A moulding shop runs its injection presses round the clock and repairs its own equipment. At each shot someone has to take the sprue and runner out of the open mould by hand and carry them to the granulator beside the press. The shop needs a swing-type sprue picker that bolts to the top of the fixed platen, reaches down into the mould, pulls the sprue, swings it clear and drops it beside the press.

Mould setters work alone. They must be able to turn the picker out of the mould space by hand, without tools, and bring it back to the same place. Presses stand in facing rows, so the discharge side must be selectable on site. Runners must turn 90° about the reaching axis before release, so that they fit the hopper. If air or power fails, a parked picker must not drop into the mould. The surroundings are warm and oily, with plastic dust.

The maker is a small machine builder that assembles by hand. Its volume, 400 a year, pays for one costly mould at most.

| Need | Target or limit |
|---|---|
| Sprue and runner | 2 kg |
| Travel down / toward the mould half | 650 / 120 mm |
| Swing | 90°, settable down to 60° |
| Deepest grip below platen top | 450 mm |
| Grip line in front of platen face | 150 to 230 mm |
| Height of parked gripper above platen top | at least 90 mm |
| Drop point from mounting centreline | at least 1,000 mm |
| Headroom above platen top | 1,600 mm |
| Pull on a stuck sprue | at least 100 N |
| Time inside the mould | 2 s |
| Mass | 50 kg |
| Supplies | air 0.49 MPa, 0.8 at most; 220 V single phase |
| Platen holes | four M10, 50 along × 145 mm across, first pair 44 mm behind the face |
| Press signals | Euromap 67 |

**Design reasoning**

**What the arm has to carry**

Two positions fix the loads. Upright in the mould, the arm pulls a stuck sprue at full depth. Swung out level, it holds 2 kg at full reach. I take about 3.9 kg for the arm with its rail, lift rod and fittings at 0.43 m from the swing axis, 1.3 kg for wrist and gripper at 0.97 m, and the sprue at 1.11 m. Together that is 5.2 kg m, or 51 N m; the chain and the other carriage parts above the axis bring it to about 4.8 kg m, or 47 N m.

Every movement runs between two ends, and air is already at the press. A motor on the swing would need roughly 47 N m × 2.1 rad/s = 100 W, with a reducer, a brake and a drive, only to stop at the same two places. I choose air cylinders, adjustable stops and end switches. The shop can buy the swing, kick and lift cylinders and the switches from a catalogue.

For the reach, a telescopic arm would be lower, but it needs a second rail and a belt. A single stage with 650 mm of travel tops out at 1,443 mm with the arm right up, which fits under 1,600. So I use one stage.

**Standing on the platen, and turning aside**

The swing axis lies 600 mm above the platen top. A pedestal and a column carry it, with the swivel between them. Both are A356 sand castings with cored hollows, walls of about 7 mm and 1° of draft each way from a middle parting. At 400 a year a pattern pays and a die-casting tool doesn't. The one costly mould goes to the ABS housing, whose curved shell would take much bending and welding in sheet.

The swivel is two greased steel discs of 190 mm. An M16 lever screw draws a flanged nut down on them. 100 N on the 125 mm lever gives about 12.5 / (0.2 × 0.016) = 3.9 kN. The overhanging beam and the swung arm tip the joint with about 85 N m, which asks 85 / 0.095 = 900 N. A plunger finds both places, and a pin in a quarter-circle groove ends the travel.

**Swinging 47 N m**

The cylinder stands in front of the column and pushes a crank pin on the beam root. The pin sits 25 mm to the side of the axis and 69.5 mm below it. That uses the whole 100 mm stroke for 90° and leaves a lever of 63.5 mm at the far end. A 40 mm bore would give 616 N × 0.0635 = 39 N m, which fails. A 50 mm bore gives 962 N and 61 N m.

The pin must move to change angle and side, yet the arm must still stand upright at home. I therefore clamp it in a slot that is an arc about the cylinder's lower pivot, so the shut cylinder fits anywhere along it. At 65 mm to the side the swing is 60°.

The lower pivot is a 16 mm shoulder screw, sunk 16 mm into its boss so that the thread sees no bending. The force acts 12 mm out: 962 × 12 / 402 = 29 MPa.

The beam turns on a hollow C45 shaft in a 6010 and a 6009 bearing. Hoses pass through its 30 mm bore and leave by a side window, so they twist near the axis instead of sweeping round it.

**Kicking and lifting**

The beam is a 25 × 80 extrusion with two 20 mm hardened rods in front of it, 90 mm apart. The slider has two ball bushings on each rod. On the upper rod they reach out over the kick cylinder's bracket; on the lower rod they reach under the rear stop. Each rod takes about half of the pitching moment. Stopping from 0.5 m/s in 12 mm is 10.4 m/s², and × 4.8 kg m that makes 50 N m. The lower pair, 61 mm apart, then sees 25 / 0.061 = 410 N, against a rating of 880. Set end to end, 42 mm apart, the upper bushings would also stand this stop. But the pull on a stuck sprue at full depth would put 72 / 0.042 = 1,700 N on one of them, above its static 1,370, and about 100 N would be the limit. Two spacers therefore hold them 80 mm apart.

The kick cylinder has a 20 mm bore and an 8 mm rod: 154 N toward the fixed half, 129 N pulling away.

The arm is a 25 × 40 extrusion with a 15 mm steel rail in two ball blocks. The 25 mm lift cylinder gives 241 N down and 202 N up, against 71 N of loaded weight. At 1.9 m/s down and 1.5 m/s up the ends need hydraulic absorbers, 50 mm of stroke below and 25 above.

A spring-loaded pin locks the raised arm. With its own valve it could let go before the lift cylinder had pressure. I feed it from under the lift piston instead. The loaded arm floats at 71 / 412 = 0.17 MPa, while the pin starts to move only at 38 / 173 = 0.22 MPa. A spring lock inside the swing cylinder likewise holds the arm upright.

**Turning and holding the sprue**

A rack between two 20 mm pistons turns a module 1 pinion of 18 teeth: 154 N × 9 mm = 1.4 N m. Rack, pinion and jaws are 42CrMo4. With 154 N at the jaws, the upper wrist bearing takes 154 × 198 / 33.5 = 910 N; a 608 is rated 1,370 static.

A wedge on a 25 mm piston closes two toothed jaws. I expect 140 N each after spring and friction. At a friction of 0.6 they hold 168 N. After a rise at 1.9 m/s the upper stop would ask 2 × (72 − 10) = 124 N. That is a margin of only 1.35 where a friction grip should have 2, and a sprue that slips there rides up between the jaws and can come loose. The lift's speed controller is therefore set to hold the rise to 1.5 m/s, which asks 2 × (45 − 10) = 70 N and leaves a margin of 2.4.

**Air, power and press signals**

Swing, kick, lift and wrist have valves that open to exhaust when power goes. Pilot checks with small bleeds slow the swing and the lift. The grip valve shuts its ports, so the jaws keep their load. A 25 W supply makes 24 V from the mains. A safety relay cuts the valves, and a relay board exchanges the Euromap 67 signals.

**Building and repairing it**

The swivel goes on the pedestal first, then column, shaft and swing cylinder. The beam follows with its carriage, then the lift cylinder and the complete arm from below. Valves and electrics come next, and the housing last. Leads to the housing's buttons have loops and plugs, so it can be drawn off for repair. Bushings, bearings, absorbers and seals are all standard sizes. An eye bolt over the beam root takes a hoist; a hand must steady the beam.

**Check against the brief**

- 2 kg: met on the swing, 61 N m against 47. At 0.40 MPa, where the pressure switch stops the machine, only 50 N m remain, too little over an estimated 47 before friction: the switch must be set higher. At 0.40 MPa the wrist has 126 N × 9 mm = 1.13 N m, and stalls with the arm level if the runner's centre lies more than 1.13 / 19.6 = 58 mm off its axis, or somewhat less with friction.
- Travels of 650 and 120 mm, swing of 90° down to 60°: met. The other discharge side follows from the slot; its hose slack is to be tested.
- Runner turned 90°: open beyond that 58 mm. The shop must state its runners' offset; more needs larger wrist pistons.
- Deepest grip: met, 513 mm. Grip line: met, 133 to 253 mm.
- Parked height: met, 104 mm on the lock and 129 with air on. A long runner hangs lower.
- Drop point: 1,113 mm at full depth and 90°. Missed at 60°, with 964 mm, and for grips under 400 mm deep, as one stop sets both strokes: the drop needs its own stop and a longer reach. Headroom: met, 1,443 mm.
- Pull: not shown. The jaws' 168 N is 1.7 times the 100 N, not 2; they need more force or a proven friction of 0.71. The cylinder gives 129 N. At full depth that pitches the slider with 144 N m and puts 72 / 0.080 = 900 N on an upper bushing. The lower pair, 61 mm apart, carries the most, 72 / 0.061 = 1,180 N, still under the static 1,370. The arm also bends, by up to 20 mm if the rail added no stiffness.
- Time in the mould: to be tested. The moves add up to 1.4 s with the rise at 1.5 m/s, before starts and stops.
- Mass: met, about 41 kg with pendant and leads.
- Supplies and platen holes: met, at 0.49 MPa and 220 V, with 11 mm holes at 50 × 145 mm, the first pair 44 mm behind the face. Euromap 67: to be tested on a press.
- Turning aside without tools: lever and plunger do it, and back to within 0.1 × 366 / 80 = 0.5 mm. But the turned housing stands 27 mm in front of the platen face and its stop button 47 mm; both must move back.
- Air or power failure: met when parked, with 71 / 28 = 2.5 MPa on the 6 mm lock pin. An arm stopped halfway sinks slowly through the bleeds; its speed is to be tested.
- Round-the-clock running in warmth, oil and dust: not shown. Rods and rail lie open; their life and sealing must be worked out.

design.py (build123d, millimetres) builds the pieces and their assembly, and ends with product, the parts list, where each made piece names the folder of its shop programs. Its other words: bodies: what moves as one, the first standing still; joins: how the copies of a body hold; joints: a tree, each at 0 in the pose drawn; stops: copies that meet at the end of a range; loops: pins that close a linkage; couples: gears, screws, belts and cables; followers: pushed along until they touch; springs: their two ends; cables: drawn only; order: each copy with the way it comes from, and how far; show: about six seconds of the product at work; stands: false if it is held, hung or bolted down; mounted: what a wall, door or bench holds; slings: cloth or cord fast to two bodies; edge: stands at a table's edge; part_of: the larger machine; yearly: how many are made in a year; spec: the ratings, loads, sizes and flows of such a product; drives: what moves each axis; tools: tool points with their payload. Part 1 of 5:

FILE: design.py
"""Pneumatic swing-type sprue picker for an injection press: 650 lift, 120 kick, 90 degree swing, 2 kg."""

import math
from collections import namedtuple
from functools import cache
from itertools import accumulate

from build123d import *


X, Y, Z = Vector(1, 0, 0), Vector(0, 1, 0), Vector(0, 0, 1)
CUT = Mode.SUBTRACT

# ---- Axes
SWING_Z, ARM_X = 600, -360
SWIVEL, SWING, WRIST = 90, 90, 90
KICK_OUT, KICK_IN = 30, 90  # 120 in all
LIFT_UP, LIFT_DOWN = 25, 625  # 650 in all; with the air off the arm hangs on its drop lock
DRAFT, CAST_STOCK, CAST_WALL, CAST_FILLET = 1, 3.5, 7, 2.2
PLAY, FREE_PLAY, PRESS = 0.04, 0.1, 0.02  # off the shaft of a sliding fit; the same in an anodised bore; off the hole for a dowel or a bearing
LEAD_IN = 0.5

# ---- Pedestal and swivel
PEDESTAL_H, POST_HALF = 207, 60
TOE_X, HEEL_X = -140, -8
TOE_Z, THROAT_Z, HEEL_Z, NAPE_Z = 104, 182, 55, 130
FOOT_HALF, FOOT_T, FOOT_LEDGE, ROOF_T = 84, 18, 3, 12
PLATEN_BOLTS = [(x, y) for x in (-99, -49) for y in (-72.5, 72.5)]  # platen pattern 50 x 145 for M10
JACKS, JACK_L = [(x, y) for x in (-124, -24) for y in (-73, 73)], 40  # they square the arm to the mould
LUG_X, LUG_Y, LUG_W, LUG_T, LUG_END, SEAT_Y = 28, 73, 26, 14, 85, 63
LUG_BOLTS = [(x, y) for x in (-LUG_X, LUG_X) for y in (-LUG_Y, LUG_Y)]
LEVER_WINDOW = (-45, 45, 136, 186)  # x and z, in the back wall
DRIVER_HOLE, DRIVER_HOLE_X = 20, 3  # in the slope under the lever's screw
RING_D, RING_T, PILOT_H = 190, 16, 4
LOWER_PILOT, UPPER_PILOT, PILOT_PLAY, KING_D, KING_FLOOR = 60, 70, 0.2, 40, 5
NUT_FLANGE, NUT_FLANGE_T, NUT_PIN_R = 60, 10, 14
STOP_R, STOP_PIN, STOP_PIN_L, STOP_GROOVE, STOP_DEPTH = 55, 10, 22, 10.4, 7
INDEX_R, INDEX_PIN, INDEX_PULL = 80, 6, 7
LEVER_SET, LEVER_TURN = 20, 50
PARTING_Z = PEDESTAL_H + RING_T
COLUMN_Z = PARTING_Z + RING_T

# ---- Column and swing drive; x from the swivel axis
AXIS_H = SWING_Z - COLUMN_Z
COLUMN_X, SHOULDER_H, SHOULDER_HALF = (-54, 58), 305, 46
HUB_D, HUB_X, HUB_CORE, RELIEF_D, RELIEF_X = 104, (-56, 60), 68, 82, (-30, 38)
FRONT_BEARING, REAR_BEARING = (50, 80, 16), (45, 75, 16)  # 6010 and 6009
REAR_BEARING_X, SHAFT_END, SHAFT_BORE, SHAFT_SEAT, COLLAR_D, COLLAR_T = 42, 70, 30, 40, 57, 4
SHAFT_WINDOW_X, SHAFT_WINDOW, LINER_T = -77, (32, 28, 6.5), 1
CAP_T, CAP_BORE, CAP_PCD = 7, 75, 92
FLANGE_D, FLANGE_T, FLANGE_PCD, FLANGE_PIN = 74, 10, 60, 6  # behind the root
PIVOT_H, PIVOT_BOSS, PIVOT_FACE = 26, 34, -78
PIVOT_PIN, PIVOT_L, PIVOT_THREAD, PIVOT_SEAT = 16, 40, (12, 18), 16  # ISO 7379; the shoulder lies so deep in the boss
HOSE_HOLE, HOSE_HOLE_D = (-34, 30), 22
COLUMN_WINDOW = (25, 130, 200)  # half width and heights
SWING_X, TANG_W, TANG_L, TANG_D = -90, 22, 20, 30
CRANK_Y, CRANK_Z = -25, -69.5  # the crank pin, set for 90 degrees
PIVOT_DROP = AXIS_H - PIVOT_H
SWING_SHUT = math.hypot(CRANK_Y, PIVOT_DROP + CRANK_Z)
SWING_LEAN = math.degrees(math.atan2(-CRANK_Y, PIVOT_DROP + CRANK_Z))
EYE_D, EYE_T, EYE_L, EYE_SHANK = 40, 20, 44, 22
EYE_BEARING = (10, 30, 9)  # 6200

# ---- Beam; y and z from the swing axis
ROOT_X, ROOT_T, SECTOR_T = -126, 22, 14
SECTOR_SLOT, SECTOR_BAND, SECTOR_HALF = 16, 40, 19
ROOT_FRONT, ROOT_TOP, ROOT_BOTTOM = -38, 48, -47
TIP_X, END_T = -640, 18
BEAM_Y, BEAM_W, BEAM_H, BEAM_WALL, BEAM_FLOOR = 72, 25, 80, 3, 5
SLOT_Z, SLOT_MOUTH, SLOT_LIP, SLOT_W, SLOT_DEPTH, SLOT_NUT_T = 24, 5.6, 2.5, 10, 9, 5
BEAM_PORTS = [(BEAM_Y + 16, z) for z in (-SLOT_Z, SLOT_Z)]
ROD_D, ROD_Y, ROD_ZS, ROD_IN_ROOT, ROD_IN_END = 20, 48, (-32, 58), 10, 12
END_FRONT, END_WALL = 31, 8
ROD_END_PLAY = 1  # past the rods' ends, so that the end plate seats on the beam alone
KICK_X, KICK_Y, KICK_Z, BRACKET_T, BRACKET_FOOT, FOOT_THICK = -490, 15, 5, 12, 28, 12
FOOT_BOLT_XS, BRACKET_FOOT_Z = (12, 23), (-10, SLOT_Z + 6)
OUTER_DAMPER_Y = -16
REAR_STOP_X, REAR_STOP_T, REAR_DAMPER = -235, 15, (38, 35)
KEEPER_X, KEEPER_T, KEEPER_REACH, KEEPER_H = (-580, -177), 1.5, 134, 34
KEEPER_XS, BUNDLE_TIE_XS = (-185, -378, -572), (-200, -355)  # screws and ties
BUNDLE_Y, BUNDLE_W, BUNDLE_H, TIE_W, TIE_T = BEAM_Y + BEAM_W + 17, 23, 21.5, 7, 1.2  # the hoses behind the beam

# ---- Carriage; x and y from the arm's axis, z from the swing axis
ARM_W, ARM_D = 25, 40
RAIL, RAIL_HEAD, RAIL_NECK, RAIL_PITCH = 15, 4.5, 11, 60
GUIDE_H, GUIDE_W, GUIDE_L, GUIDE_SQUARE, GUIDE_ZS = 28, 34, 61, 26, (-65, 48)  # HGH15CA
PLATE_T = 12
PLATE_IN = -ARM_W / 2 - GUIDE_H
PLATE_OUT = PLATE_IN - PLATE_T
PLATE_MID = PLATE_IN - PLATE_T / 2
PLATE_FRONT, NOTCH_Y, CARRIAGE_Z = -66, -22, (-94, 87)
SLIDER_Y, SLIDER_X, SLIDER_NOSE, SKIRT_T, REBATE = (27, 69), (-57, 2), -130, 20, 2
SLEEVE_X, SLEEVE_R, BUSHING_GAP = 55, 21, 19  # the lower rod's sleeve reaches behind the cover
NOSE_CAP_T, NOSE_CAP_BORE, NOSE_SQUARE = 3, 24, 31
HOSE_BRACKET_X, HOSE_BRACKET_W, HOSE_BRACKET_Z = -40, 26, 49
KICK_JOINT_D, KICK_JOINT_L, KICK_JOINT_GRIP = 20, 21, 8
BUSHING = (20, 32, 42)  # LM20UU
CLIP_T, CLIP_GROOVE, CLIP_GROOVE_W = 1.2, 33.7, 1.3  # DIN 472, 32
BUSHING_PLACES = ([(SLIDER_NOSE + k * (BUSHING[2] + 2 * BUSHING_GAP), ROD_ZS[1]) for k in (0, 1)]
                  + [(SLIDER_X[0] + 4.5 + k * (BUSHING[2] + BUSHING_GAP), ROD_ZS[0]) for k in (0, 1)])
TIE_ZS = (-65, -7, 22)
LIFT_Y, UP_DAMPER, DOWN_DAMPER, DAMPER_NUT = -42, (-4, -76), (-30, -54), (26, 8)
LOCK_AT, LOCK_PIN, LOCK_STROKE, SENSOR_AT = (-26, -77), 6, 8, (-9, -65)
LOCK_BORE, LOCK_SPRING = 16, (38, 44)
TIE_HEIGHTS = (810, 990, 1140)
COVER_T, COVER_FRONT, COVER_SIDE, COVER_KNEE, COVER_WINDOW_H = 1, -87, 19, -39, 68

# ---- Arm; heights from the floor
ARM_Z, ARM_TOP, RAIL_Z = 381, 1330, 439
ARM_WALL, RAIL_RIB, ARM_PORTS, ARM_EXIT = 2.5, (7.5, 9), [(-7.5, -15), (7.5, -15), (-7.5, 15)], (8, 36, 18)
STOP_Z, STOP_H, STOP_CLAMP_H, STOP_X, STOP_HALF, STRIKER_T = 1140, 42, 26, (-40, -19), 17, 9
STOP_RISE = ARM_TOP - STOP_CLAMP_H - STOP_Z
FOOT_PLATE_T, FOOT_BACK, TAB_T, JOINT_L = 12, 40, 8, 64
CATCH_T, CATCH_X, CATCH_H, CATCH_SLOT = 5, (-36, 6), 165, 8
CATCH_RAMP, CATCH_LAND, CATCH_BOLT_ZS = 30, 0.6, (35, 85)
CHAIN_W, CHAIN_H, CHAIN_R, CHAIN_PITCH, CHAIN_Y, CHAIN_Z, CHAIN_END = 32, 22, 38, 30, 12, 1348, 17
CHAIN_SLOPES = (90, 45, 15, 0, -15, -45) + (-90,) * 21  # of its links, from the moving end: two are spare at the top of the lift
CHAIN_BOLT_XS, CHAIN_BOLT_Z = (-12.5, 12.5), -5
CHAIN_BACK = CHAIN_Y + CHAIN_PITCH * sum(math.cos(math.radians(a)) for a in CHAIN_SLOPES)
CHAIN_FOOT = CHAIN_Z + CHAIN_PITCH * sum(math.sin(math.radians(a)) for a in CHAIN_SLOPES)
SHEET, SUPPORT_H, SUPPORT_W, SUPPORT_D, TOP_BRACKET_H = 2, 200, 46, 28, 50

# ---- Wrist
WRIST_X, WRIST_Z = -6, 328
MODULE, TEETH, RACK_PITCH_LINE = 1, 18, 5
PINION_R = MODULE * TEETH / 2
RACK_X = PINION_R + RACK_PITCH_LINE
RACK_TRAVEL = PINION_R * math.radians(WRIST)
PISTON_D, WRIST_PISTON_T, RACK_L, RACK_GAPS, PISTON_STUD, DRIVER_SLOT = 20, 7, 34.5, 11, (4, 7), (1.5, 1)
RACK_HALF = RACK_L / 2 + WRIST_PISTON_T
SEAL_GROOVE, SEAL_WIDTH, SEAL_CORD = 16.6, 2.7, 2  # squeezed 15 %
WRIST_R, WRIST_HALF, WRIST_LEFT, WRIST_DECK = 22, 37, -18, 22
WRIST_TOP = ARM_Z - FOOT_PLATE_T - WRIST_Z
WRIST_CAP_T, WRIST_PCD = 9, 32
WRIST_SPIGOT = round(WRIST_HALF - RACK_HALF - RACK_TRAVEL / 2, 1)
LOW_BEARING, TOP_BEARING, TOP_BEARING_Z, PINION_HALF = (12, 28, 8), (8, 22, 7), 12, 7  # 6001 and 608: 154 N at the jaws put 910 N on the 608, which is rated 1370
END_FLOAT, WRIST_CLIP_T, WRIST_CLIP_GROOVE = 0.3, 1, (23, 1.1)  # of the 608's outer ring each way, between two circlips DIN 472, 22
RETAINER_T, RETAINER_Y = 3, 22
WRIST_BOLTS = [(x, y) for x in (-10, 20) for y in (-32, 32)]

# ---- Gripper
GRIP_W, BAR_CORNER, CLAMP_Z, CLAMP_H, BARREL_Z, FORK_Z = 30, 1.5, 277, 22, 222, 142
FLUTE_XS, FLUTE_W, FLUTE_DEPTH = (-8, 8), 2.5, 1  # down the barrel's front
KEEP_Z, KEEP_GROOVE = 7, (10, 4.2)  # the clamp's set screw, and its groove in the wrist shaft
FORK_GAP, FORK_DEPTH, FORK_SPIGOT, FORK_SPIGOT_D, SPRING_POCKET = 15, 46, 10, 26, 26
PIVOT_Z, JAW_Y, JAW_L, JAW_W, JAW_HUB, JAW_PIN, JAW_OPEN = 152, 7, 48, 14.6, 6, 5, 12
SPRUE_DROP, JAW_TEETH, TOOTH_PITCH, TOOTH_DEPTH = 40, 6, 3.2, 1.5
ROLLER, ROLLER_PIN, ROLLER_AT, TAIL_GAP, TAIL_FLOOR = (4.1, 8, 8), 4, (3, 24), 8.2, 8  # DIN 179 bush; its place from the jaw's pivot
GRIP_BORE, GRIP_STROKE, GRIP_SEAL_GROOVE = 25, 18, 21.6
GRIP_PISTON_Z, GRIP_PISTON_T, GRIP_ROD, BLADE_T = 234, 9, 14, 7.6
GRIP_PORT_Z, SPRING_D, SPRING_WIRE, SPRING_COILS, SPRING_FREE = 267, 17.4, 1.4, 12, 94
FINGER_D, FINGER_WIRE, FINGER_COILS, FINGER_FREE, FINGER_L, FINGER_DROP, FINGER_POCKET = 4.5, 0.5, 10, 18, 10, 10, 6
CLAMP_BOLTS = [(x, -9.5) for x in (-9.5, 9.5)]
FLAG_X, FLAG_Y, FLAG_Z, FLAG_FLAT, FLAG_SLOT = 2, -5, 185, 5, 9  # the grip switch's target, on a flat of the piston rod with the jaws shut empty
FLAG_SHOULDER, FLAG_HEAD, FLAG_THREAD = (4, 6), (7, 3), (3, 7)  # ISO 7379: diameters and lengths

# ---- Housing and what it holds; z from the swing axis
HOUSING_X, HOUSING_Z, HOUSING_FRONT, HOUSING_RIM, WALL = (-60, 168), (-292, 75), -170, 62, 3
BROW_R, CHIN_R, CORNER_R, BEVEL, CHIN_Z, CHIN_BACK, HOOD_Y = 88, 155, 28, 13, -170, 50, 8
PANEL_AT, PANEL, PANEL_R, PANEL_T = (56, -110), (130, 108), 10, 1
BUTTON_XS, BUTTON_Z, BUTTON_HOLE = (20, 92), -105, 22.3
BADGE_Z, BADGE_D, VENT_Z, VENT = -22, 30, -192, (26, 5)
HOUSING_BOLTS = ((40, 130), (-100, 20), 48)  # x on top, z at the side, y
CHASSIS_X, CHASSIS_Z, CHASSIS_T, SHELF_D = (-46, 62), (-284, 10), 1.5, 60
SHELF_SOCKETS = {"Pendant socket": (5, -107), "Gland": (-23, -104)}
BACK_SOCKETS = {"Mains socket": (120, -212), "Press socket": (82, -243)}
SOCKET_HOLE, GLAND_HOLE = 16.3, 12.3
BOARD, BOARD_AT, BOARD_T, BOARD_CORNER, STANDOFF = (104, 160), (-44, -225), 1.6, 2, 10
BOARD_BOLTS = [(u, v) for u in (5, BOARD[0] - 5) for v in (5, BOARD[1] - 5)]
SUPPLY, SUPPLY_AT = (78, 28, 51), (8, -22)  # 25 W case
MANIFOLD, MANIFOLD_AT, VALVE_PITCH, VALVE_H, VALVE_PORT = (50, 24, 112), (111, -100), 17, 23, 8
FILTER_AT, FUSE_AT, BACK_EARTH_AT = (-22, 92, -168), (82, -205), (103, -228)
BACK_LEFT, BAFFLE_GAP = 3, 1.5
EXHAUST_XS, EXHAUST_RISE, EXHAUST_HOLE = (-11, 11), 11, 14  # on the manifold's top, and out through the back plate
SAFETY, SAFETY_AT, SAFETY_PITCH = (22.5, 121, 84), (143, 12), 96  # the safety relay and its two screws

KICK_REACH = ARM_X + PLATE_OUT - KICK_OUT - KICK_JOINT_L + KICK_JOINT_GRIP - KICK_X
G_EIGHTH, G_QUARTER = (9.7, 0.907), (13.2, 1.337)  # pipe threads: diameter, pitch
AirCylinder = namedtuple("AirCylinder", "bore outside length stroke piston nose nose_l rod thread pitch reach port")
SWING_CYLINDER = AirCylinder(50, 55, 166, 100, 22, 32, 18, 16, 14, 1.5, 53.5, G_QUARTER)
KICK_CYLINDER = AirCylinder(20, 28, 214, KICK_OUT + KICK_IN, 30, 22, 20, 8, 8, 1.25, KICK_REACH, G_EIGHTH)
LIFT_CYLINDER = AirCylinder(25, 30, 730, LIFT_UP + LIFT_DOWN, 24, 22, 20, 10, 10, 1.25, 54, G_EIGHTH)
Damper = namedtuple("Damper", "d length stroke rod cap_d cap_h")
DAMPERS = {"Outer": Damper(14, 100, 20, 4, 12, 10), "Rear": Damper(14, 72, 12, 4, 12, 10),
           "Up": Damper(20, 145, 25, 6, 18, 15), "Down": Damper(20, 160, 50, 6, 20, 13)}

COARSE = {3: 0.5, 4: 0.7, 5: 0.8, 6: 1, 8: 1.25, 10: 1.5, 12: 1.75, 16: 2}
CLEARANCE = {3: 3.4, 4: 4.5, 5: 5.5, 6: 6.6, 8: 9, 10: 11}
HEAD = {3: 5.5, 4: 7, 5: 8.5, 6: 10, 8: 13, 10: 16}
COUNTERBORE = {3: 6.5, 4: 8, 5: 9.5, 6: 11, 8: 14.5}
KEY_SIZE = {3: 2.5, 4: 3, 5: 4, 6: 5, 8: 6, 10: 8}
CLINCH = {3: (4.2, 6.35, 1.5), 4: (5.4, 7.9, 2)}  # self-clinching nuts: hole, body, height

# Screws, nuts and the wrist's pistons are set with thread lock, except those that hold a setting.
CAP, BUTTON = "ISO4762", "ISO7380"
SCREWS = {
    "Ring screw": (CAP, 8, 25), "Column screw": (CAP, 8, 25), "Handle screw": (BUTTON, 5, 12), "Flange screw": (CAP, 8, 22),
    "Bearing cap screw": (CAP, 4, 12), "Beam screw": (CAP, 8, 30), "Rod screw": (CAP, 6, 20), "End screw": (CAP, 8, 25),
    "Rod clamp screw": (CAP, 5, 12), "Bracket screw": (CAP, 5, 20), "Rear stop screw": (CAP, 5, 20), "Keeper screw": (BUTTON, 4, 6),
    "Side plate screw": (CAP, 6, 25), "Guide screw": (CAP, 4, 12), "Floor screw": (CAP, 6, 20), "Roof screw": (CAP, 5, 16),
    "Cover screw": (BUTTON, 4, 8), "Support screw": (CAP, 5, 10), "Chain screw": (CAP, 3, 10), "Rail screw": (CAP, 4, 16),
    "Foot screw": (CAP, 5, 20), "Top screw": (CAP, 5, 12), "Stop screw": (CAP, 5, 10), "Tab screw": (CAP, 5, 16),
    "Catch screw": (BUTTON, 5, 12), "Regulator screw": (CAP, 4, 12), "Wrist screw": (CAP, 5, 16), "Wrist cap screw": (CAP, 4, 12),
    "Retainer screw": (BUTTON, 4, 10), "Clamp screw": (CAP, 4, 20), "Barrel screw": (CAP, 4, 25), "Fork screw": (BUTTON, 4, 6),
    "Grip switch screw": (CAP, 3, 12), "Back plate screw": (CAP, 5, 10), "Chassis screw": (BUTTON, 5, 10),
    "Manifold screw": (CAP, 4, 30), "Valve screw": (CAP, 3, 30), "Filter screw": (CAP, 5, 12), "Supply screw": (BUTTON, 3, 8),
    "Board screw": (CAP, 3, 6), "Housing screw": (BUTTON, 4, 8), "Nose cap screw": (CAP, 4, 10), "Hose bracket screw": (BUTTON, 4, 8), "Accessory screw": (BUTTON, 4, 6),
    "Safety relay screw": (CAP, 4, 8),
}


# ---------------------------------------------------------------- Features

def aim(at, along, across=None):
    """A place whose z points along, and whose x points across."""
    return Plane(origin=at, z_dir=along, x_dir=across).location


def polar(r, degrees):
    return r * math.cos(math.radians(degrees)), r * math.sin(math.radians(degrees))


def outline(corners, plane=Plane.XY):
    """A closed sketch through corners (u, v), rounded where they are (u, v, radius)."""
    with BuildSketch(plane) as sketch:
        Polygon(*[c[:2] for c in corners], align=None)
        for u, v, radius in (c for c in corners if len(c) > 2 and c[2]):
            fillet(sketch.vertices().sort_by_distance((u, v, 0))[0], radius)
    return sketch.sketch


def box_corners(u0, u1, v0, v1, radius=0):
    return [(u0, v0, radius), (u1, v0, radius), (u1, v1, radius), (u0, v1, radius)]


def half_section(steps):
    """The sketch to revolve about z, from (diameter, z) corners."""
    return outline([(d / 2, z) for d, z in steps], Plane.XZ)


def strip(line, thickness, radius, plane):
    """The section of a bent sheet: the metal lies left of the line, and radius is inside each bend."""
    points = [Vector(p) for p in line]
    ways = [(b - a).normalized() for a, b in zip(points, points[1:])]
    near, far = [], []
    for point, before, after in zip(points, ways[:1] + ways, ways + ways[-1:]):
        turn = before.cross(after).Z
        other = point + Z.cross(before + after) * thickness / (1 + before.dot(after))
        radii = (0, 0) if abs(turn) < 1e-9 else (radius + thickness, radius) if turn > 0 else (radius, radius + thickness)
        near.append((point.X, point.Y, radii[0]))
        far.append((other.X, other.Y, radii[1]))
    return outline(near + far[::-1], plane)


def block(x0, x1, y0, y1, z0, z1, mode=Mode.ADD):
    with Locations(((x0 + x1) / 2, (y0 + y1) / 2, (z0 + z1) / 2)):
        Box(abs(x1 - x0), abs(y1 - y0), abs(z1 - z0), mode=mode)


def boss(d, length, at=(0, 0, 0), along=Z, mode=Mode.ADD):
    with Locations(aim(at, along)):
        Cylinder(d / 2, length, align=(Align.CENTER, Align.CENTER, Align.MIN), mode=mode)


def hexagon(flats, z):
    return outline([polar(flats / math.sqrt(3), 60 * k) for k in range(6)], Plane.XY.offset(z))


def tapered(corners, height):
    with BuildPart() as part:
        extrude(outline(corners), height, taper=DRAFT)
    return part.part


def drafted(corners, half):
    """A pattern's block, drawn in x and z, with its draft to both sides of the parting at y = 0."""
    with BuildPart() as part:
        add(Plane.XZ * tapered(corners, half))
        mirror(about=Plane.XZ)
    return part.part


Bore = namedtuple("Bore", "kind at along d depth through pitch sunk sunk_d", defaults=(False, 0, 0, 0))


def tapped(d, places, along, depth, through=False, pitch=None):
    return [Bore("tap", Vector(p), along, d, depth, through, pitch or COARSE[d]) for p in places]


def clear(size, places, along, depth, sunk=0):
    return [Bore("drill", Vector(p), along, CLEARANCE[size], depth, True, 0, sunk, COUNTERBORE[size] if sunk else 0) for p in places]


def drilled(d, places, along, depth, through=False):
    return [Bore("drill", Vector(p), along, d, depth, through) for p in places]


def reamed(d, places, along, depth, through=False):
    return [Bore("ream", Vector(p), along, d, depth, through) for p in places]


def bored(d, places, along, depth, through=False):
    """A seat with a flat floor."""
    return [Bore("bore", Vector(p), along, d, depth, through) for p in places]


def first_drill(hole):
    """Diameter and full depth of the drill that opens a hole."""
    d, extra = {"tap": (round(hole.d - hole.pitch + 1e-6, 1), 2 * hole.pitch), "ream": (round(hole.d - 0.2, 1), 1)}.get(hole.kind, (hole.d, 0))
    return d, hole.depth + extra


def drill(*groups):
    """Cuts holes into the part in hand. Fits have a lead-in, and blind holes end in the drill's point."""
    cutters = []
    for hole in (h for group in groups for h in group):
        fit = hole.kind in ("ream", "bore")
        steps = [(hole.sunk_d, 0), (hole.sunk_d, hole.sunk), (hole.d, hole.sunk)] if hole.sunk else [(hole.d + 2 * LEAD_IN, 0), (hole.d, LEAD_IN)] if fit else [(hole.d, 0)]
        steps = [(0, -0.3), (steps[0][0], -0.3), *steps, (hole.d, hole.depth)]
        if hole.through or hole.kind == "bore":
            steps.append((0, hole.depth))
        else:
            d, depth = first_drill(hole)
            steps += [(d, hole.depth), (d, depth)] * (depth > hole.depth) + [(0, depth + 0.3 * d)]
        cutters.append(aim(hole.at, hole.along) * Solid.revolve(half_section(steps).face(), 360, Axis.Z))
    for cutter in cutters:
        add(cutter, mode=CUT)


def level(points, z):
    return [(x, y, z) for x, y in points]


def across(x, points):
    return [(x, y, z) for y, z in points]


def facing(y, points):
    return [(x, y, z) for x, z in points]


# ---------------------------------------------------------------- Pedestal and swivel

def lug(x, z0, z1):
    """A pair of bolt lugs, front and back, as cast."""
    with BuildPart() as part:
        add(drafted(box_corners(x - LUG_W / 2, x + LUG_W / 2, z0, z1), LUG_END))
        fillet([e for e in part.edges().filter_by(Axis.Z) if abs(e.center().Y) > LUG_END - 1], 10)
    return part.part


@cache
def pedestal_outside():
    top = PEDESTAL_H + CAST_STOCK
    side = [(TOE_X, 2), (HEEL_X, 2), (HEEL_X, HEEL_Z, 12), (POST_HALF, NAPE_Z, 12), (POST_HALF, top), (-POST_HALF, top), (-POST_HALF, THROAT_Z, 12), (TOE_X, TOE_Z, 12)]
    with BuildPart() as foot:
        add(drafted(box_corners(TOE_X - FOOT_LEDGE, HEEL_X + FOOT_LEDGE, -CAST_STOCK, FOOT_T + CAST_STOCK), FOOT_HALF))
        fillet([e for e in foot.edges().filter_by(Axis.Z) if abs(e.center().Y) > FOOT_HALF - 1], 8)
    with BuildPart() as part:
        add(drafted(side, POST_HALF))
        fillet([e for e in part.edges() if abs(e.center().Y) > POST_HALF - 0.01 and 5 < e.center().Z < PEDESTAL_H], 6)
        add([foot.part, *(lug(x, PEDESTAL_H - LUG_T - CAST_STOCK, top) for x in (-LUG_X, LUG_X))])
        fillet([e for e in part.edges(Select.NEW) if 5 < e.center().Z < PEDESTAL_H], CAST_FILLET)
    return part.part


@cache
def pedestal_room(prints=30):
    """The cored hollow, which runs out at the foot, the roof and the lever's window."""
    w, knee, roof = CAST_WALL, CAST_WALL * math.tan(math.radians(22.5)), PEDESTAL_H - ROOF_T
    side = [(TOE_X + w, -prints), (HEEL_X - w, -prints), (HEEL_X - w, HEEL_Z + knee, 18), (POST_HALF - w, NAPE_Z + knee, 7), (POST_HALF - w, roof, 7),
            (w - POST_HALF, roof, 7), (w - POST_HALF, THROAT_Z - knee, 18), (TOE_X + w, TOE_Z - knee, 7)]
    with BuildPart() as part:
        add(drafted(side, POST_HALF - w))
        fillet([e for e in part.edges() if abs(e.center().Y) > POST_HALF - w - 0.01 and e.center().Z > 2 - prints], 4)
        add(aim((0, POST_HALF - 16, 0), Y, -X) * tapered(box_corners(*LEVER_WINDOW, 8), prints + 10))
        revolve(half_section([(0, roof - 5), (LOWER_PILOT - 6, roof - 5), (LOWER_PILOT - 6, PEDESTAL_H + prints), (0, PEDESTAL_H + prints + 1)]), Axis.Z)
    return part.part


PLATEN_HOLES = clear(10, level(PLATEN_BOLTS, FOOT_T), -Z, FOOT_T)
PEDESTAL_LUG_HOLES = clear(8, level(LUG_BOLTS, PEDESTAL_H - LUG_T), Z, LUG_T)
JACK_HOLES = tapped(10, level(JACKS, FOOT_T), -Z, FOOT_T, True)
SLOPE = Vector(POST_HALF - HEEL_X, 0, NAPE_Z - HEEL_Z).normalized()
DRIVER_WAY = drilled(DRIVER_HOLE, [Vector(HEEL_X, 0, HEEL_Z) + SLOPE * (DRIVER_HOLE_X - HEEL_X) / SLOPE.X], SLOPE.cross(Y), CAST_WALL + 2, True)
PEDESTAL_HOLES = PLATEN_HOLES + JACK_HOLES + PEDESTAL_LUG_HOLES + DRIVER_WAY + bored(LOWER_PILOT, [(0, 0, PEDESTAL_H)], -Z, ROOF_T + 1, True)


def make_pedestal():
    with BuildPart() as part:
        add(pedestal_outside())
        add(pedestal_room(), mode=CUT)
        block(-200, 100, -100, 100, 0, PEDESTAL_H, Mode.INTERSECT)
        for side in (-1, 1):  # seats of the screw heads
            block(-200, 100, side * SEAT_Y, side * 100, FOOT_T, PEDESTAL_H - LUG_T, CUT)
        drill(PEDESTAL_HOLES)
    return part.part


RING_RIM = [(RING_D - 2 * LEAD_IN, 0), (RING_D, LEAD_IN), (RING_D, RING_T - LEAD_IN), (RING_D - 2 * LEAD_IN, RING_T)]
LOWER_RING = [(LOWER_PILOT - PILOT_PLAY - 1, -PILOT_H), (LOWER_PILOT - PILOT_PLAY, LEAD_IN - PILOT_H), (LOWER_PILOT - PILOT_PLAY, 0), *RING_RIM]
LOWER_RING_BORE = [(17.5, -PILOT_H), (17.5, KING_FLOOR), (KING_D, KING_FLOOR), (KING_D, RING_T - LEAD_IN), (KING_D + 1, RING_T)]
RING_BOLT_HOLES = tapped(8, level(LUG_BOLTS, RING_T), -Z, RING_T, True)
LOWER_RING_HOLES = (RING_BOLT_HOLES + tapped(12, [(0, -INDEX_R, RING_T)], -Z, RING_T, True, 1.5)
                    + reamed(STOP_PIN - PRESS, [(0, STOP_R, RING_T)], -Z, RING_T, True) + reamed(5 - PRESS, [(NUT_PIN_R, 0, KING_FLOOR)], -Z, 5))


def make_lower_ring():
    with BuildPart() as part:
        revolve(half_section(LOWER_RING + LOWER_RING_BORE[::-1]), Axis.Z)
        drill(LOWER_RING_HOLES)
    return part.part


UPPER_RING = [*RING_RIM, (UPPER_PILOT - PILOT_PLAY, RING_T), (UPPER_PILOT - PILOT_PLAY, RING_T + PILOT_H - LEAD_IN), (UPPER_PILOT - PILOT_PLAY - 1, RING_T + PILOT_H)]
UPPER_RING_BORE = [(KING_D + 1, 0), (KING_D, LEAD_IN), (KING_D, RING_T + PILOT_H - LEAD_IN), (KING_D + 1, RING_T + PILOT_H)]
UPPER_RING_HOLES = RING_BOLT_HOLES + drilled(INDEX_PIN + 0.1, [(*polar(INDEX_R, a), 0) for a in (-90, SWIVEL - 90)], Z, 8)


def make_upper_ring():
    short = math.degrees((STOP_GROOVE - STOP_PIN) / 2 / STOP_R)
    with BuildPart() as part:
        revolve(half_section(UPPER_RING + UPPER_RING_BORE[::-1]), Axis.Z)
        with BuildSketch():  # the stop pin's groove
            SlotArc(Edge.make_circle(STOP_R, start_angle=90 + short, end_angle=90 + SWIVEL - short), STOP_GROOVE)
        extrude(amount=STOP_DEPTH, mode=CUT)
        drill(UPPER_RING_HOLES)
    return part.part


NUT_SHANK = 2 * RING_T + PILOT_H - KING_FLOOR - 1
CLAMP_NUT = [(KING_D - PLAY - 1, 0), (KING_D - PLAY, LEAD_IN), (KING_D - PLAY, NUT_SHANK), (NUT_FLANGE, NUT_SHANK),
             (NUT_FLANGE, NUT_SHANK + NUT_FLANGE_T - 1), (NUT_FLANGE - 2, NUT_SHANK + NUT_FLANGE_T)]
CLAMP_NUT_HOLES = tapped(16, [(0, 0, 0)], Z, NUT_SHANK + NUT_FLANGE_T, True) + drilled(5.2, [(NUT_PIN_R, 0, 0)], Z, 8)


def solid_of(steps):
    return half_section([(0, steps[0][1]), *steps, (0, steps[-1][1])])


def make_clamp_nut():
    """King pin of the swivel: the lock screw draws its flange down on the upper ring."""
    with BuildPart() as part:
        revolve(solid_of(CLAMP_NUT), Axis.Z)
        drill(CLAMP_NUT_HOLES)
    return part.part


# ---------------------------------------------------------------- Column and swing drive

def column_front(grow, bottom):
    """The column seen along the beam, without its hub."""
    return [(-POST_HALF - grow, bottom), (POST_HALF + grow, bottom), (POST_HALF + grow, SHOULDER_H), (SHOULDER_HALF + grow, AXIS_H),
            (-SHOULDER_HALF - grow, AXIS_H), (-POST_HALF - grow, SHOULDER_H)]


def cast_round(d, x0, x1, z, radius=0):
    """A round that lies along x in the parting; its ends are coned for draft."""
    with BuildPart() as part:
        revolve(outline([(0, x0 - d / 60), (d / 2, x0, radius), (d / 2, x1, radius), (0, x1 + d / 60)], Plane.XZ), Axis.Z)
    return aim((0, 0, z), X) * part.part


@cache
def column_outside():
    with BuildPart() as part:
        add(drafted(box_corners(*COLUMN_X, -CAST_STOCK, AXIS_H + 10), POST_HALF))
        fillet([e for e in part.edges().filter_by(Axis.Z) if abs(e.center().Y) > POST_HALF - 1], 5)
        extrude(outline(column_front(0.5, -10), Plane.YZ), 100, both=True, mode=Mode.INTERSECT)
        add(cast_round(HUB_D, HUB_X[0] - 2, HUB_X[1] + 2, AXIS_H))
        add(cast_round(PIVOT_BOSS, PIVOT_FACE - 2, COLUMN_X[0] + 4, PIVOT_H))
        add([lug(x, -CAST_STOCK, LUG_T + CAST_STOCK) for x in (-LUG_X, LUG_X)])
        fillet([e for e in part.edges(Select.NEW) if e.center().Z > 0], CAST_FILLET)
    return part.part


@cache
def column_room(prints=30):
    """The cored hollow, which runs out at the base, the hub's ends and the hose window."""
    half, low, high = COLUMN_WINDOW
    inner = POST_HALF - CAST_WALL - 1
    with BuildPart() as neck:
        add(drafted(box_corners(RELIEF_X[0] + 2, RELIEF_X[1] - 2, SHOULDER_H - 30, AXIS_H + 10), inner - 1))
        extrude(outline(column_front(-CAST_WALL - 3, 0), Plane.YZ), 100, both=True, mode=Mode.INTERSECT)
    with BuildPart() as part:
        add(drafted(box_corners(COLUMN_X[0] + CAST_WALL, COLUMN_X[1] - CAST_WALL, ROOF_T - 2, SHOULDER_H - 3, 7), inner))
        fillet([e for e in part.edges() if abs(e.center().Y) > inner - 0.01], 4)
        add(neck.part)
        add(cast_round(RELIEF_D, *RELIEF_X, AXIS_H, CAST_FILLET))
        add(cast_round(HUB_CORE, HUB_X[0] - prints, HUB_X[1] + prints, AXIS_H))
        add(drafted(box_corners(COLUMN_X[1] - 20, COLUMN_X[1] + prints, low, high), half))
        revolve(half_section([(0, -prints - 1), (UPPER_PILOT - 6, -prints), (UPPER_PILOT - 6, ROOF_T + 5), (0, ROOF_T + 5)]), Axis.Z)
    return part.part


CAP_BOLTS = [polar(CAP_PCD / 2, 45 + 90 * k) for k in range(4)]
BACK_BOLTS = [(x, z) for x in (14, 42) for z in (-265, -75)]
CHASSIS_BOLTS = [(x, z) for x in (-35, 35) for z in (-272, -80)]
FILTER_BOLTS = [(FILTER_AT[0] + x, FILTER_AT[2] + 32) for x in (-19, 19)]
COLUMN_LUG_HOLES = clear(8, level(LUG_BOLTS, LUG_T), -Z, LUG_T)
REAR_SEAT = bored(REAR_BEARING[1] - PRESS, [(HUB_X[1], 0, AXIS_H)], -X, HUB_X[1] - HUB_X[0], True)
CAP_TAPS = tapped(4, [(HUB_X[0], y, AXIS_H + z) for y, z in CAP_BOLTS], X, 11)
COLUMN_HOLES = (
    COLUMN_LUG_HOLES + bored(UPPER_PILOT, [(0, 0, 0)], Z, ROOF_T - 1, True)
    + bored(FRONT_BEARING[1], [(HUB_X[0], 0, AXIS_H)], X, FRONT_BEARING[2])
    + REAR_SEAT + CAP_TAPS
    + bored(PIVOT_PIN, [(PIVOT_FACE, 0, PIVOT_H)], X, PIVOT_SEAT)
    + tapped(PIVOT_THREAD[0], [(PIVOT_FACE, 0, PIVOT_H)], X, COLUMN_X[0] + CAST_WALL + 1 - PIVOT_FACE, True)
    + drilled(HOSE_HOLE_D, [(COLUMN_X[0], *HOSE_HOLE)], X, CAST_WALL + 2, True)
    + tapped(5, [(x, POST_HALF, AXIS_H + z) for x, z in BACK_BOLTS + FILTER_BOLTS], -Y, CAST_WALL + 2, True)
    + tapped(5, [(x, -POST_HALF, AXIS_H + z) for x, z in CHASSIS_BOLTS], Y, CAST_WALL + 2, True))


def make_column():
    with BuildPart() as part:
        add(column_outside())
        add(column_room(), mode=CUT)
        block(PIVOT_FACE, HUB_X[1], -100, 100, 0, 500, Mode.INTERSECT)
        block(-100, HUB_X[0], -100, 100, SHOULDER_H - 10, 500, CUT)
        for side in (-1, 1):  # seats of the screw heads
            block(-100, 100, side * SEAT_Y, side * 100, LUG_T, 40, CUT)
        drill(COLUMN_HOLES)
    return part.part


SHAFT_NUT_X, FLANGE_X = REAR_BEARING_X + REAR_BEARING[2], ROOT_X + ROOT_T
SHAFT_NECK = (50, FLANGE_X + FLANGE_T, HUB_X[0] - COLLAR_T)
SWING_SHAFT = [
    (SHAFT_SEAT - FREE_PLAY - 2, ROOT_X), (SHAFT_SEAT - FREE_PLAY, ROOT_X + 1), (SHAFT_SEAT - FREE_PLAY, FLANGE_X), (FLANGE_D - 1, FLANGE_X), (FLANGE_D, FLANGE_X + LEAD_IN),
    (FLANGE_D, SHAFT_NECK[1] - LEAD_IN), (FLANGE_D - 1, SHAFT_NECK[1]), (COLLAR_D, SHAFT_NECK[1]), (COLLAR_D, HUB_X[0]),
    (FRONT_BEARING[0] + 0.01, HUB_X[0]),
    (FRONT_BEARING[0] + 0.01, HUB_X[0] + FRONT_BEARING[2]), (49.6, HUB_X[0] + FRONT_BEARING[2] + 1), (49.6, REAR_BEARING_X - 3),
    (47.6, REAR_BEARING_X - 2), (REAR_BEARING[0] + 0.01, REAR_BEARING_X - 2), (REAR_BEARING[0] + 0.01, SHAFT_NUT_X - 4),
    (REAR_BEARING[0], SHAFT_NUT_X - 1), (REAR_BEARING[0], SHAFT_END - 1), (REAR_BEARING[0] - 2, SHAFT_END)]
SWING_SHAFT_BORE = [(SHAFT_BORE + 3, ROOT_X), (SHAFT_BORE, ROOT_X + 1.5), (SHAFT_BORE, SHAFT_END - 1.5), (SHAFT_BORE + 3, SHAFT_END)]
SHAFT_RELIEF = (42.7, SHAFT_NUT_X - 4, SHAFT_NUT_X - 1)  # behind the M45 x 1.5 thread
FLANGE_BOLTS, FLANGE_PIN_AT = [polar(FLANGE_PCD / 2, 45 + 90 * k) for k in range(4)], (FLANGE_PCD / 2, 0)
SHAFT_HOLES = tapped(8, level(FLANGE_BOLTS, FLANGE_X), Z, FLANGE_T, True) + reamed(FLANGE_PIN - PRESS, level([FLANGE_PIN_AT], FLANGE_X), Z, FLANGE_T, True)


def make_swing_shaft():
    """Hollow: the beam's hoses pass through it and leave by the window. Its z is the robot's x."""
    with BuildPart() as part:
        revolve(half_section(SWING_SHAFT + SWING_SHAFT_BORE[::-1]), Axis.Z)
        for groove in (SHAFT_RELIEF, SHAFT_NECK):
            revolve(half_section(ring_groove(*groove)), Axis.Z, mode=CUT)
        with BuildSketch(Plane.YZ):
            with Locations((0, SHAFT_WINDOW_X)):
                RectangleRounded(SHAFT_WINDOW[1], SHAFT_WINDOW[0], SHAFT_WINDOW[2])
        extrude(amount=30, mode=CUT)
        drill(SHAFT_HOLES)
    return part.part


def ring_groove(d, z0, z1):
    return [(d, z0), (d + 10, z0), (d + 10, z1), (d, z1)]


SPACER_L = REAR_BEARING_X - HUB_X[0] - FRONT_BEARING[2]
SPACER = [(54, 0), (55, LEAD_IN), (55, SPACER_L - LEAD_IN), (54, SPACER_L)]
SPACER_BORE = [(50, 0), (50, SPACER_L)]


def make_spacer():
    """Between the inner rings of the swing bearings."""
    with BuildPart() as part:
        revolve(half_section(SPACER + SPACER_BORE[::-1]), Axis.Z)
    return part.part


BEARING_CAP = [(HUB_D - 1, 0), (HUB_D, LEAD_IN), (HUB_D, CAP_T - 1), (HUB_D - 2, CAP_T)]
BEARING_CAP_BORE = [(CAP_BORE, 0), (CAP_BORE, CAP_T - 1), (CAP_BORE + 2, CAP_T)]
BEARING_CAP_HOLES = clear(4, level(CAP_BOLTS, CAP_T), -Z, CAP_T, 4)


def make_bearing_cap():
    with BuildPart() as part:
        revolve(half_section(BEARING_CAP + BEARING_CAP_BORE[::-1]), Axis.Z)
        drill(BEARING_CAP_HOLES)
    return part.part


ROD_EYE_HOLES = (bored(EYE_BEARING[1] - PRESS, [(-EYE_T / 2, 0, 0)], X, (EYE_T + EYE_BEARING[2]) / 2) + drilled(25, [(-EYE_T / 2, 0, 0)], X, EYE_T, True)
                 + tapped(SWING_CYLINDER.thread, [(0, 0, -EYE_L)], Z, 20, pitch=SWING_CYLINDER.pitch))


def make_rod_eye():
    with BuildPart() as part:
        with BuildSketch(Plane.YZ) as side:
            Circle(EYE_D / 2)
            with Locations((0, -EYE_L / 2)):
                RectangleRounded(EYE_SHANK, EYE_L, 2)
            fillet(side.vertices().filter_by(lambda v: -EYE_D / 2 < v.Y < -5), 10)
        extrude(amount=EYE_T / 2, both=True)
        drill(ROD_EYE_HOLES)
    return part.part


CRANK_SEAT = SWING_X - EYE_BEARING[2] / 2 - ROOT_X - SECTOR_T
CRANK_NUT = CRANK_SEAT + EYE_BEARING[2]
CRANK_COLLAR, CRANK_COLLAR_T, CRANK_FLATS = 30, 10, 27
CRANK_WASHER = (13, 35, 5)  # DIN 6340, which bridges the slot
CRANK_PIN = [(10, -33), (12, -32), (12, 2 - SECTOR_T), (SECTOR_SLOT - 0.2, 2 - SECTOR_T), (SECTOR_SLOT - 0.2, 0), (CRANK_COLLAR, 0),
             (CRANK_COLLAR, CRANK_COLLAR_T - 1), (CRANK_COLLAR - 2, CRANK_COLLAR_T), (14, CRANK_COLLAR_T), (14, CRANK_SEAT),
             (EYE_BEARING[0], CRANK_SEAT), (EYE_BEARING[0], CRANK_NUT + 7), (8, CRANK_NUT + 8)]
CRANK_RELIEFS = [(9.4, -1 - SECTOR_T, 2 - SECTOR_T), (7.7, CRANK_NUT - 3, CRANK_NUT - 0.5)]


def make_crank_pin():
    """Clamped in the sector's slot: its place there sets the swing's angle and side."""
    with BuildPart() as part:
        revolve(solid_of(CRANK_PIN), Axis.Z)
        for relief in CRANK_RELIEFS:
            revolve(half_section(ring_groove(*relief)), Axis.Z, mode=CUT)
        for side in (-1, 1):  # for the spanner that holds it against its nut
            block(side * CRANK_FLATS / 2, side * 20, -20, 20, 0, CRANK_COLLAR_T, CUT)
    return part.part


# ---------------------------------------------------------------- Beam

RODS = [(ROD_Y, z) for z in ROD_ZS]
BEAM_BACK = BEAM_Y + BEAM_W
ROOT_BEAM_HOLES = clear(8, across(ROOT_T, BEAM_PORTS), -X, ROOT_T, 8.5)
ROOT_ROD_HOLES = clear(6, across(ROOT_T, RODS), -X, ROOT_T - ROD_IN_ROOT, 6.5)
EYE_BOLT_HOLE = tapped(8, [(ROOT_T / 2, 0, ROOT_TOP)], -Z, 16)
ROOT_FLANGE_HOLES = clear(8, across(0, FLANGE_BOLTS), X, ROOT_T, 8.5)
ROOT_HOLES = (ROOT_BEAM_HOLES + ROOT_ROD_HOLES + ROOT_FLANGE_HOLES + EYE_BOLT_HOLE + bored(ROD_D + 0.02, across(0, RODS), X, ROD_IN_ROOT)
              + bored(SHAFT_SEAT, [(ROOT_T, 0, 0)], -X, ROOT_T, True) + drilled(FLANGE_PIN + 0.2, across(ROOT_T, [FLANGE_PIN_AT]), -X, 10))


def make_root():
    """Joins shaft and beam. Its sector's slot is an arc about the swing cylinder's lower pivot."""
    top = ROD_ZS[1] + 16
    body = [(ROOT_FRONT, ROOT_BOTTOM, 14), (BEAM_BACK + 2, ROOT_BOTTOM, 6), (BEAM_BACK + 2, BEAM_H / 2 + 4, 8), (ROD_Y + 16, top, 10), (ROD_Y - 14, top, 10),
            (ROD_Y - 26, ROOT_TOP, 10), (ROOT_FRONT, ROOT_TOP, 14)]
    arc = Pos(0, -PIVOT_DROP) * Edge.make_circle(SWING_SHUT, start_angle=90 - SECTOR_HALF, end_angle=90 + SECTOR_HALF)
    with BuildPart() as part:
        with BuildSketch(Plane.YZ) as sector:
            SlotArc(arc, SECTOR_BAND)
            Polygon((ROOT_FRONT, -10), (ROOT_FRONT, -60), (BEAM_BACK + 2, -75), (BEAM_BACK + 2, -10), align=None)
            fillet(sector.vertices().filter_by(lambda v: -72 < v.Y < -30 and min(abs(v.X - ROOT_FRONT), abs(v.X - BEAM_BACK - 2)) < 0.01), 12)
            SlotArc(arc, SECTOR_SLOT, mode=CUT)
        extrude(amount=SECTOR_T)
        extrude(outline(body, Plane.YZ), ROOT_T)
        drill(ROOT_HOLES)
    return part.part


def beam_section():
    port = BEAM_PORTS[0][0]
    with BuildSketch() as rooms:
        add(outline(box_corners(BEAM_Y + BEAM_WALL, BEAM_BACK - BEAM_WALL, BEAM_FLOOR - BEAM_H / 2, BEAM_H / 2 - BEAM_WALL)))
        add(outline(box_corners(BEAM_Y, BEAM_BACK, SLOT_Z - 7.5, SLOT_Z + 7.5)), mode=CUT)
        add(outline(box_corners(BEAM_Y, port, -SLOT_Z - 1.5, -SLOT_Z + 1.5)), mode=CUT)
        with Locations(BEAM_PORTS[0]):
            Circle(7, mode=CUT)
        fillet(rooms.vertices(), 0.8)
    with BuildSketch() as section:
        add(outline(box_corners(BEAM_Y, BEAM_BACK, -BEAM_H / 2, BEAM_H / 2, 2)))
        add(rooms.sketch, mode=CUT)
        add(outline(box_corners(BEAM_Y - 1, BEAM_Y + 4, SLOT_Z - SLOT_MOUTH / 2, SLOT_Z + SLOT_MOUTH / 2)), mode=CUT)
        add(outline(box_corners(BEAM_Y + SLOT_LIP, BEAM_Y + SLOT_DEPTH, SLOT_Z - SLOT_W / 2, SLOT_Z + SLOT_W / 2, 0.5)), mode=CUT)
        with Locations(*BEAM_PORTS):
            Circle(3.4, mode=CUT)
    return section.sketch


BEAM_L = ROOT_X - TIP_X
KEEPER_Y = BEAM_Y + BEAM_W / 2 - 3
BEAM_HOLES = (tapped(8, across(0, BEAM_PORTS), X, 20, True) + tapped(8, across(BEAM_L, BEAM_PORTS), -X, 20, True)
              + tapped(4, [(x - TIP_X, KEEPER_Y, -BEAM_H / 2) for x in KEEPER_XS], Z, BEAM_FLOOR, True))


def make_beam():
    with BuildPart() as part:
        extrude(Plane.YZ * beam_section(), BEAM_L)
        drill(BEAM_HOLES)
    return part.part


ROD_L = BEAM_L + ROD_IN_ROOT + ROD_IN_END
GUIDE_ROD = [(ROD_D - 2, 0), (ROD_D, 1), (ROD_D, ROD_L - 1), (ROD_D - 2, ROD_L)]
GUIDE_ROD_HOLES = tapped(6, [(0, 0, ROD_L)], -Z, 17)

def make_guide_rod():
    with BuildPart() as part:
        revolve(solid_of(GUIDE_ROD), Axis.Z)
        drill(GUIDE_ROD_HOLES)
    return part.part


END_Z = (ROD_ZS[0] - ROD_D / 2 - END_WALL, ROD_ZS[1] + ROD_D / 2 + END_WALL)
END_BEAM_HOLES = clear(8, across(-END_T, BEAM_PORTS), X, END_T, 8.5)
ROD_CLAMP_HOLES = [h for z, way in zip(END_Z, (Z, -Z)) for h in tapped(5, [(-ROD_IN_END / 2, ROD_Y, z)], way, END_WALL + 1, True)]
END_PLATE_HOLES = END_BEAM_HOLES + ROD_CLAMP_HOLES + bored(ROD_D + 0.02, across(0, RODS), -X, ROD_IN_END + ROD_END_PLAY)


def make_end_plate():
    side = [(END_FRONT, END_Z[0], 5), (BEAM_Y + 6, END_Z[0], 10), (BEAM_BACK + 2, 2 - BEAM_H / 2, 8), (BEAM_BACK + 2, BEAM_H / 2, 10), (BEAM_Y + 2, END_Z[1], 8), (END_FRONT, END_Z[1], 5)]
    with BuildPart() as part:
        extrude(outline(side, Plane.YZ), -END_T)
        drill(END_PLATE_HOLES)
    return part.part


BRACKET_BOLTS, REAR_STOP_BOLTS = (clear(5, [(face + way * x, BEAM_Y - FOOT_THICK, SLOT_Z) for x in FOOT_BOLT_XS], Y, FOOT_THICK) for face, way in ((BRACKET_T, 1), (0, -1)))
KICK_BRACKET_HOLES = (BRACKET_BOLTS + drilled(KICK_CYLINDER.nose + 0.5, [(0, KICK_Y, KICK_Z)], X, BRACKET_T, True)
                      + tapped(DAMPERS["Outer"].d, [(0, OUTER_DAMPER_Y, KICK_Z)], X, BRACKET_T, True, 1.5))


def make_kick_bracket():
    top, low, gap = SLOT_Z + 11, -BEAM_H / 2, ROD_D / 2 + 2
    side = [(BEAM_Y, top), (KICK_Y - 12, top, 10), (OUTER_DAMPER_Y - 14, KICK_Z + 12, 10), (OUTER_DAMPER_Y - 14, KICK_Z - 12, 10), (KICK_Y - 8, low, 10),
            (ROD_Y - gap, low, 2), (ROD_Y - gap, ROD_ZS[0] + gap, 11), (ROD_Y + gap, ROD_ZS[0] + gap, 11), (ROD_Y + gap, low, 2), (BEAM_Y, low)]
    with BuildPart() as part:
        extrude(outline(side, Plane.YZ), BRACKET_T)
        block(BRACKET_T, BRACKET_T + BRACKET_FOOT, BEAM_Y - FOOT_THICK, BEAM_Y, *BRACKET_FOOT_Z)
        drill(KICK_BRACKET_HOLES)
    return part.part


REAR_STOP_HOLES = REAR_STOP_BOLTS + tapped(DAMPERS["Rear"].d, [(0, *REAR_DAMPER)], X, REAR_STOP_T, True, 1.5)


def make_rear_stop():
    low, top = SLOT_Z - 11, REAR_DAMPER[1] + 11
    with BuildPart() as part:
        extrude(outline([(BEAM_Y, low), (BEAM_Y, top), (REAR_DAMPER[0] - 11, top, 8), (REAR_DAMPER[0] - 11, low, 8)], Plane.YZ), REAR_STOP_T)
        block(-BRACKET_FOOT, 0, BEAM_Y - FOOT_THICK, BEAM_Y, low, SLOT_Z + 11)
        drill(REAR_STOP_HOLES)
    return part.part


KEEPER_HOLES = clear(4, [(x, KEEPER_Y, -KEEPER_T) for x in KEEPER_XS], Z, KEEPER_T)


def tie_slots(xs):
    """For the ties round the hoses, one on each side of the bundle."""
    with BuildSketch() as slots:
        with Locations(*[(x, BUNDLE_Y + side * (BUNDLE_W + TIE_T) / 2) for x in xs for side in (-1, 1)]):
            RectangleRounded(TIE_W + 2, 3, 0.8)
    return slots.sketch


def make_hose_keeper():
    """A tray behind the beam: the hoses are tied down in it, and their loop rolls on its floor."""
    with BuildPart() as part:
        line = [(KEEPER_Y - 7, -KEEPER_T), (KEEPER_REACH, -KEEPER_T), (KEEPER_REACH, KEEPER_H)]
        extrude(strip(line, KEEPER_T, KEEPER_T, Plane.YZ.offset(KEEPER_X[0])), KEEPER_X[1] - KEEPER_X[0])
        fillet(part.edges().filter_by(Axis.Y).group_by(Axis.Z)[-1], 8)
        extrude(tie_slots(BUNDLE_TIE_XS), -KEEPER_T, mode=CUT)
        drill(KEEPER_HOLES)
    return part.part


# ---------------------------------------------------------------- Carriage

SKIRT_Y, SKIRT_TOP = SLIDER_Y[0] + SKIRT_T, ROD_ZS[0] - SLEEVE_R
TIE_GRIP = 13
SLIDER_TIE_HOLES = [h for z in TIE_ZS for back in [SKIRT_Y if z < SKIRT_TOP else SLIDER_Y[1]]
                    for h in clear(6, [(PLATE_MID, back, z)], -Y, back - SLIDER_Y[0] - REBATE, back - SLIDER_Y[0] - TIE_GRIP)]
SUPPORT_BOLTS = [(-10, 40), (-10, 58)]
NOSE_BOLTS = [(ROD_Y + y, ROD_ZS[1] + z) for y in (-NOSE_SQUARE / 2, NOSE_SQUARE / 2) for z in (-NOSE_SQUARE / 2, NOSE_SQUARE / 2)]
HOSE_BRACKET_BOLTS = [(HOSE_BRACKET_X + x, CARRIAGE_Z[1] - 6) for x in (-7, 7)]
SLIDER_HOLES = (SLIDER_TIE_HOLES + tapped(5, level(SUPPORT_BOLTS, CARRIAGE_Z[1]), -Z, 9.3)
                + bored(BUSHING[1], [(SLIDER_NOSE, ROD_Y, ROD_ZS[1])], X, SLIDER_X[1] - SLIDER_NOSE, True)
                + bored(BUSHING[1], [(SLIDER_X[0], ROD_Y, ROD_ZS[0])], X, SLEEVE_X - SLIDER_X[0], True)
                + tapped(4, across(SLIDER_NOSE, NOSE_BOLTS), X, 8.5) + tapped(4, facing(SLIDER_Y[1], HOSE_BRACKET_BOLTS), -Y, 7.5)
                + tapped(12, facing(SKIRT_Y, [LOCK_AT]), -Y, SKIRT_T, True, 1) + tapped(8, facing(SKIRT_Y, [SENSOR_AT]), -Y, SKIRT_T, True, 1))
CLIP_PLACES = [(BUSHING_PLACES[1][0] + BUSHING[2], ROD_ZS[1], X), (BUSHING_PLACES[2][0], ROD_ZS[0], -X), (BUSHING_PLACES[3][0] + BUSHING[2], ROD_ZS[0], X)]


def make_slider():
    """Runs on the guide rods, and carries the drop lock and the arm-up switch in its skirt."""
    (low, top), (left, right), nose, sleeve = CARRIAGE_Z, SLIDER_X, ROD_ZS[1] - SLEEVE_R, ROD_ZS[0] + SLEEVE_R
    side = [(left, low, 3), (right, low, 3), (right, SKIRT_TOP, 9), (SLEEVE_X, SKIRT_TOP), (SLEEVE_X, sleeve), (right, sleeve, 9),
            (right, top), (SLIDER_NOSE, top), (SLIDER_NOSE, nose), (left, nose, 9)]
    with BuildPart() as part:
        extrude(outline(side, Plane.XZ.offset(-SLIDER_Y[1])), SLIDER_Y[1] - SLIDER_Y[0])
        block(left, SLEEVE_X, SKIRT_Y, 100, low, SKIRT_TOP, CUT)
        block(PLATE_OUT - 0.05, PLATE_IN + 0.05, 0, SLIDER_Y[0] + REBATE, low, top, CUT)
        drill(SLIDER_HOLES)
        for x, z, way in CLIP_PLACES:
            boss(CLIP_GROOVE, CLIP_GROOVE_W, (x, ROD_Y, z), way, CUT)
    return part.part


NOSE_CAP_HOLES = clear(4, across(-NOSE_CAP_T, NOSE_BOLTS), X, NOSE_CAP_T)


def make_nose_cap():
    """Shuts the upper rod's bushings in."""
    with BuildPart() as part:
        with BuildSketch(Plane.YZ):
            with Locations((ROD_Y, ROD_ZS[1])):
                RectangleRounded(2 * SLEEVE_R, 2 * SLEEVE_R, 5)
                Circle(NOSE_CAP_BORE / 2, mode=CUT)
        extrude(amount=-NOSE_CAP_T)
        drill(NOSE_CAP_HOLES)
    return part.part


BUSHING_SPACER = [(BUSHING[1] - 1.2, 0), (BUSHING[1] - 0.2, LEAD_IN), (BUSHING[1] - 0.2, BUSHING_GAP - LEAD_IN), (BUSHING[1] - 1.2, BUSHING_GAP)]
BUSHING_SPACER_BORE = [(26, 0), (26, BUSHING_GAP)]


def make_bushing_spacer():
    """Between the bushings: one on the lower rod, two in a row on the upper."""
    with BuildPart() as part:
        revolve(half_section(BUSHING_SPACER + BUSHING_SPACER_BORE[::-1]), Axis.Z)
    return part.part


HOSE_BRACKET_HOLES = clear(4, [(x - HOSE_BRACKET_X, SLIDER_Y[1] + KEEPER_T, z - HOSE_BRACKET_Z) for x, z in HOSE_BRACKET_BOLTS], -Y, KEEPER_T)


def make_hose_bracket():
    """The moving end of the hoses' loop is tied under it."""
    with BuildPart() as part:
        line = [(SLIDER_Y[1], CARRIAGE_Z[1] - HOSE_BRACKET_Z), (SLIDER_Y[1], 0), (KEEPER_REACH, 0)]
        extrude(strip(line, KEEPER_T, KEEPER_T, Plane.YZ), HOSE_BRACKET_W / 2, both=True)
        fillet(part.edges().filter_by(Axis.Z).group_by(Axis.Y)[-1], 4)
        extrude(tie_slots([0]), KEEPER_T, mode=CUT)
        drill(HOSE_BRACKET_HOLES)
    return part.part


FLOOR_TOP, ROOF_UNDER = CARRIAGE_Z[0] + PLATE_T, CARRIAGE_Z[1] - PLATE_T
SHELF_BOLTS = [(PLATE_MID, -30), (PLATE_MID, -58)]
COVER_BOLT_ZS = (-50, 40)
GUIDE_BOLTS = [(y, z) for y in (-GUIDE_SQUARE / 2, GUIDE_SQUARE / 2) for z in (-GUIDE_SQUARE / 2, GUIDE_SQUARE / 2)]
GUIDE_HOLES = clear(4, [(PLATE_OUT, y, z + mid) for mid in GUIDE_ZS for y, z in GUIDE_BOLTS], X, PLATE_T, 4.5)
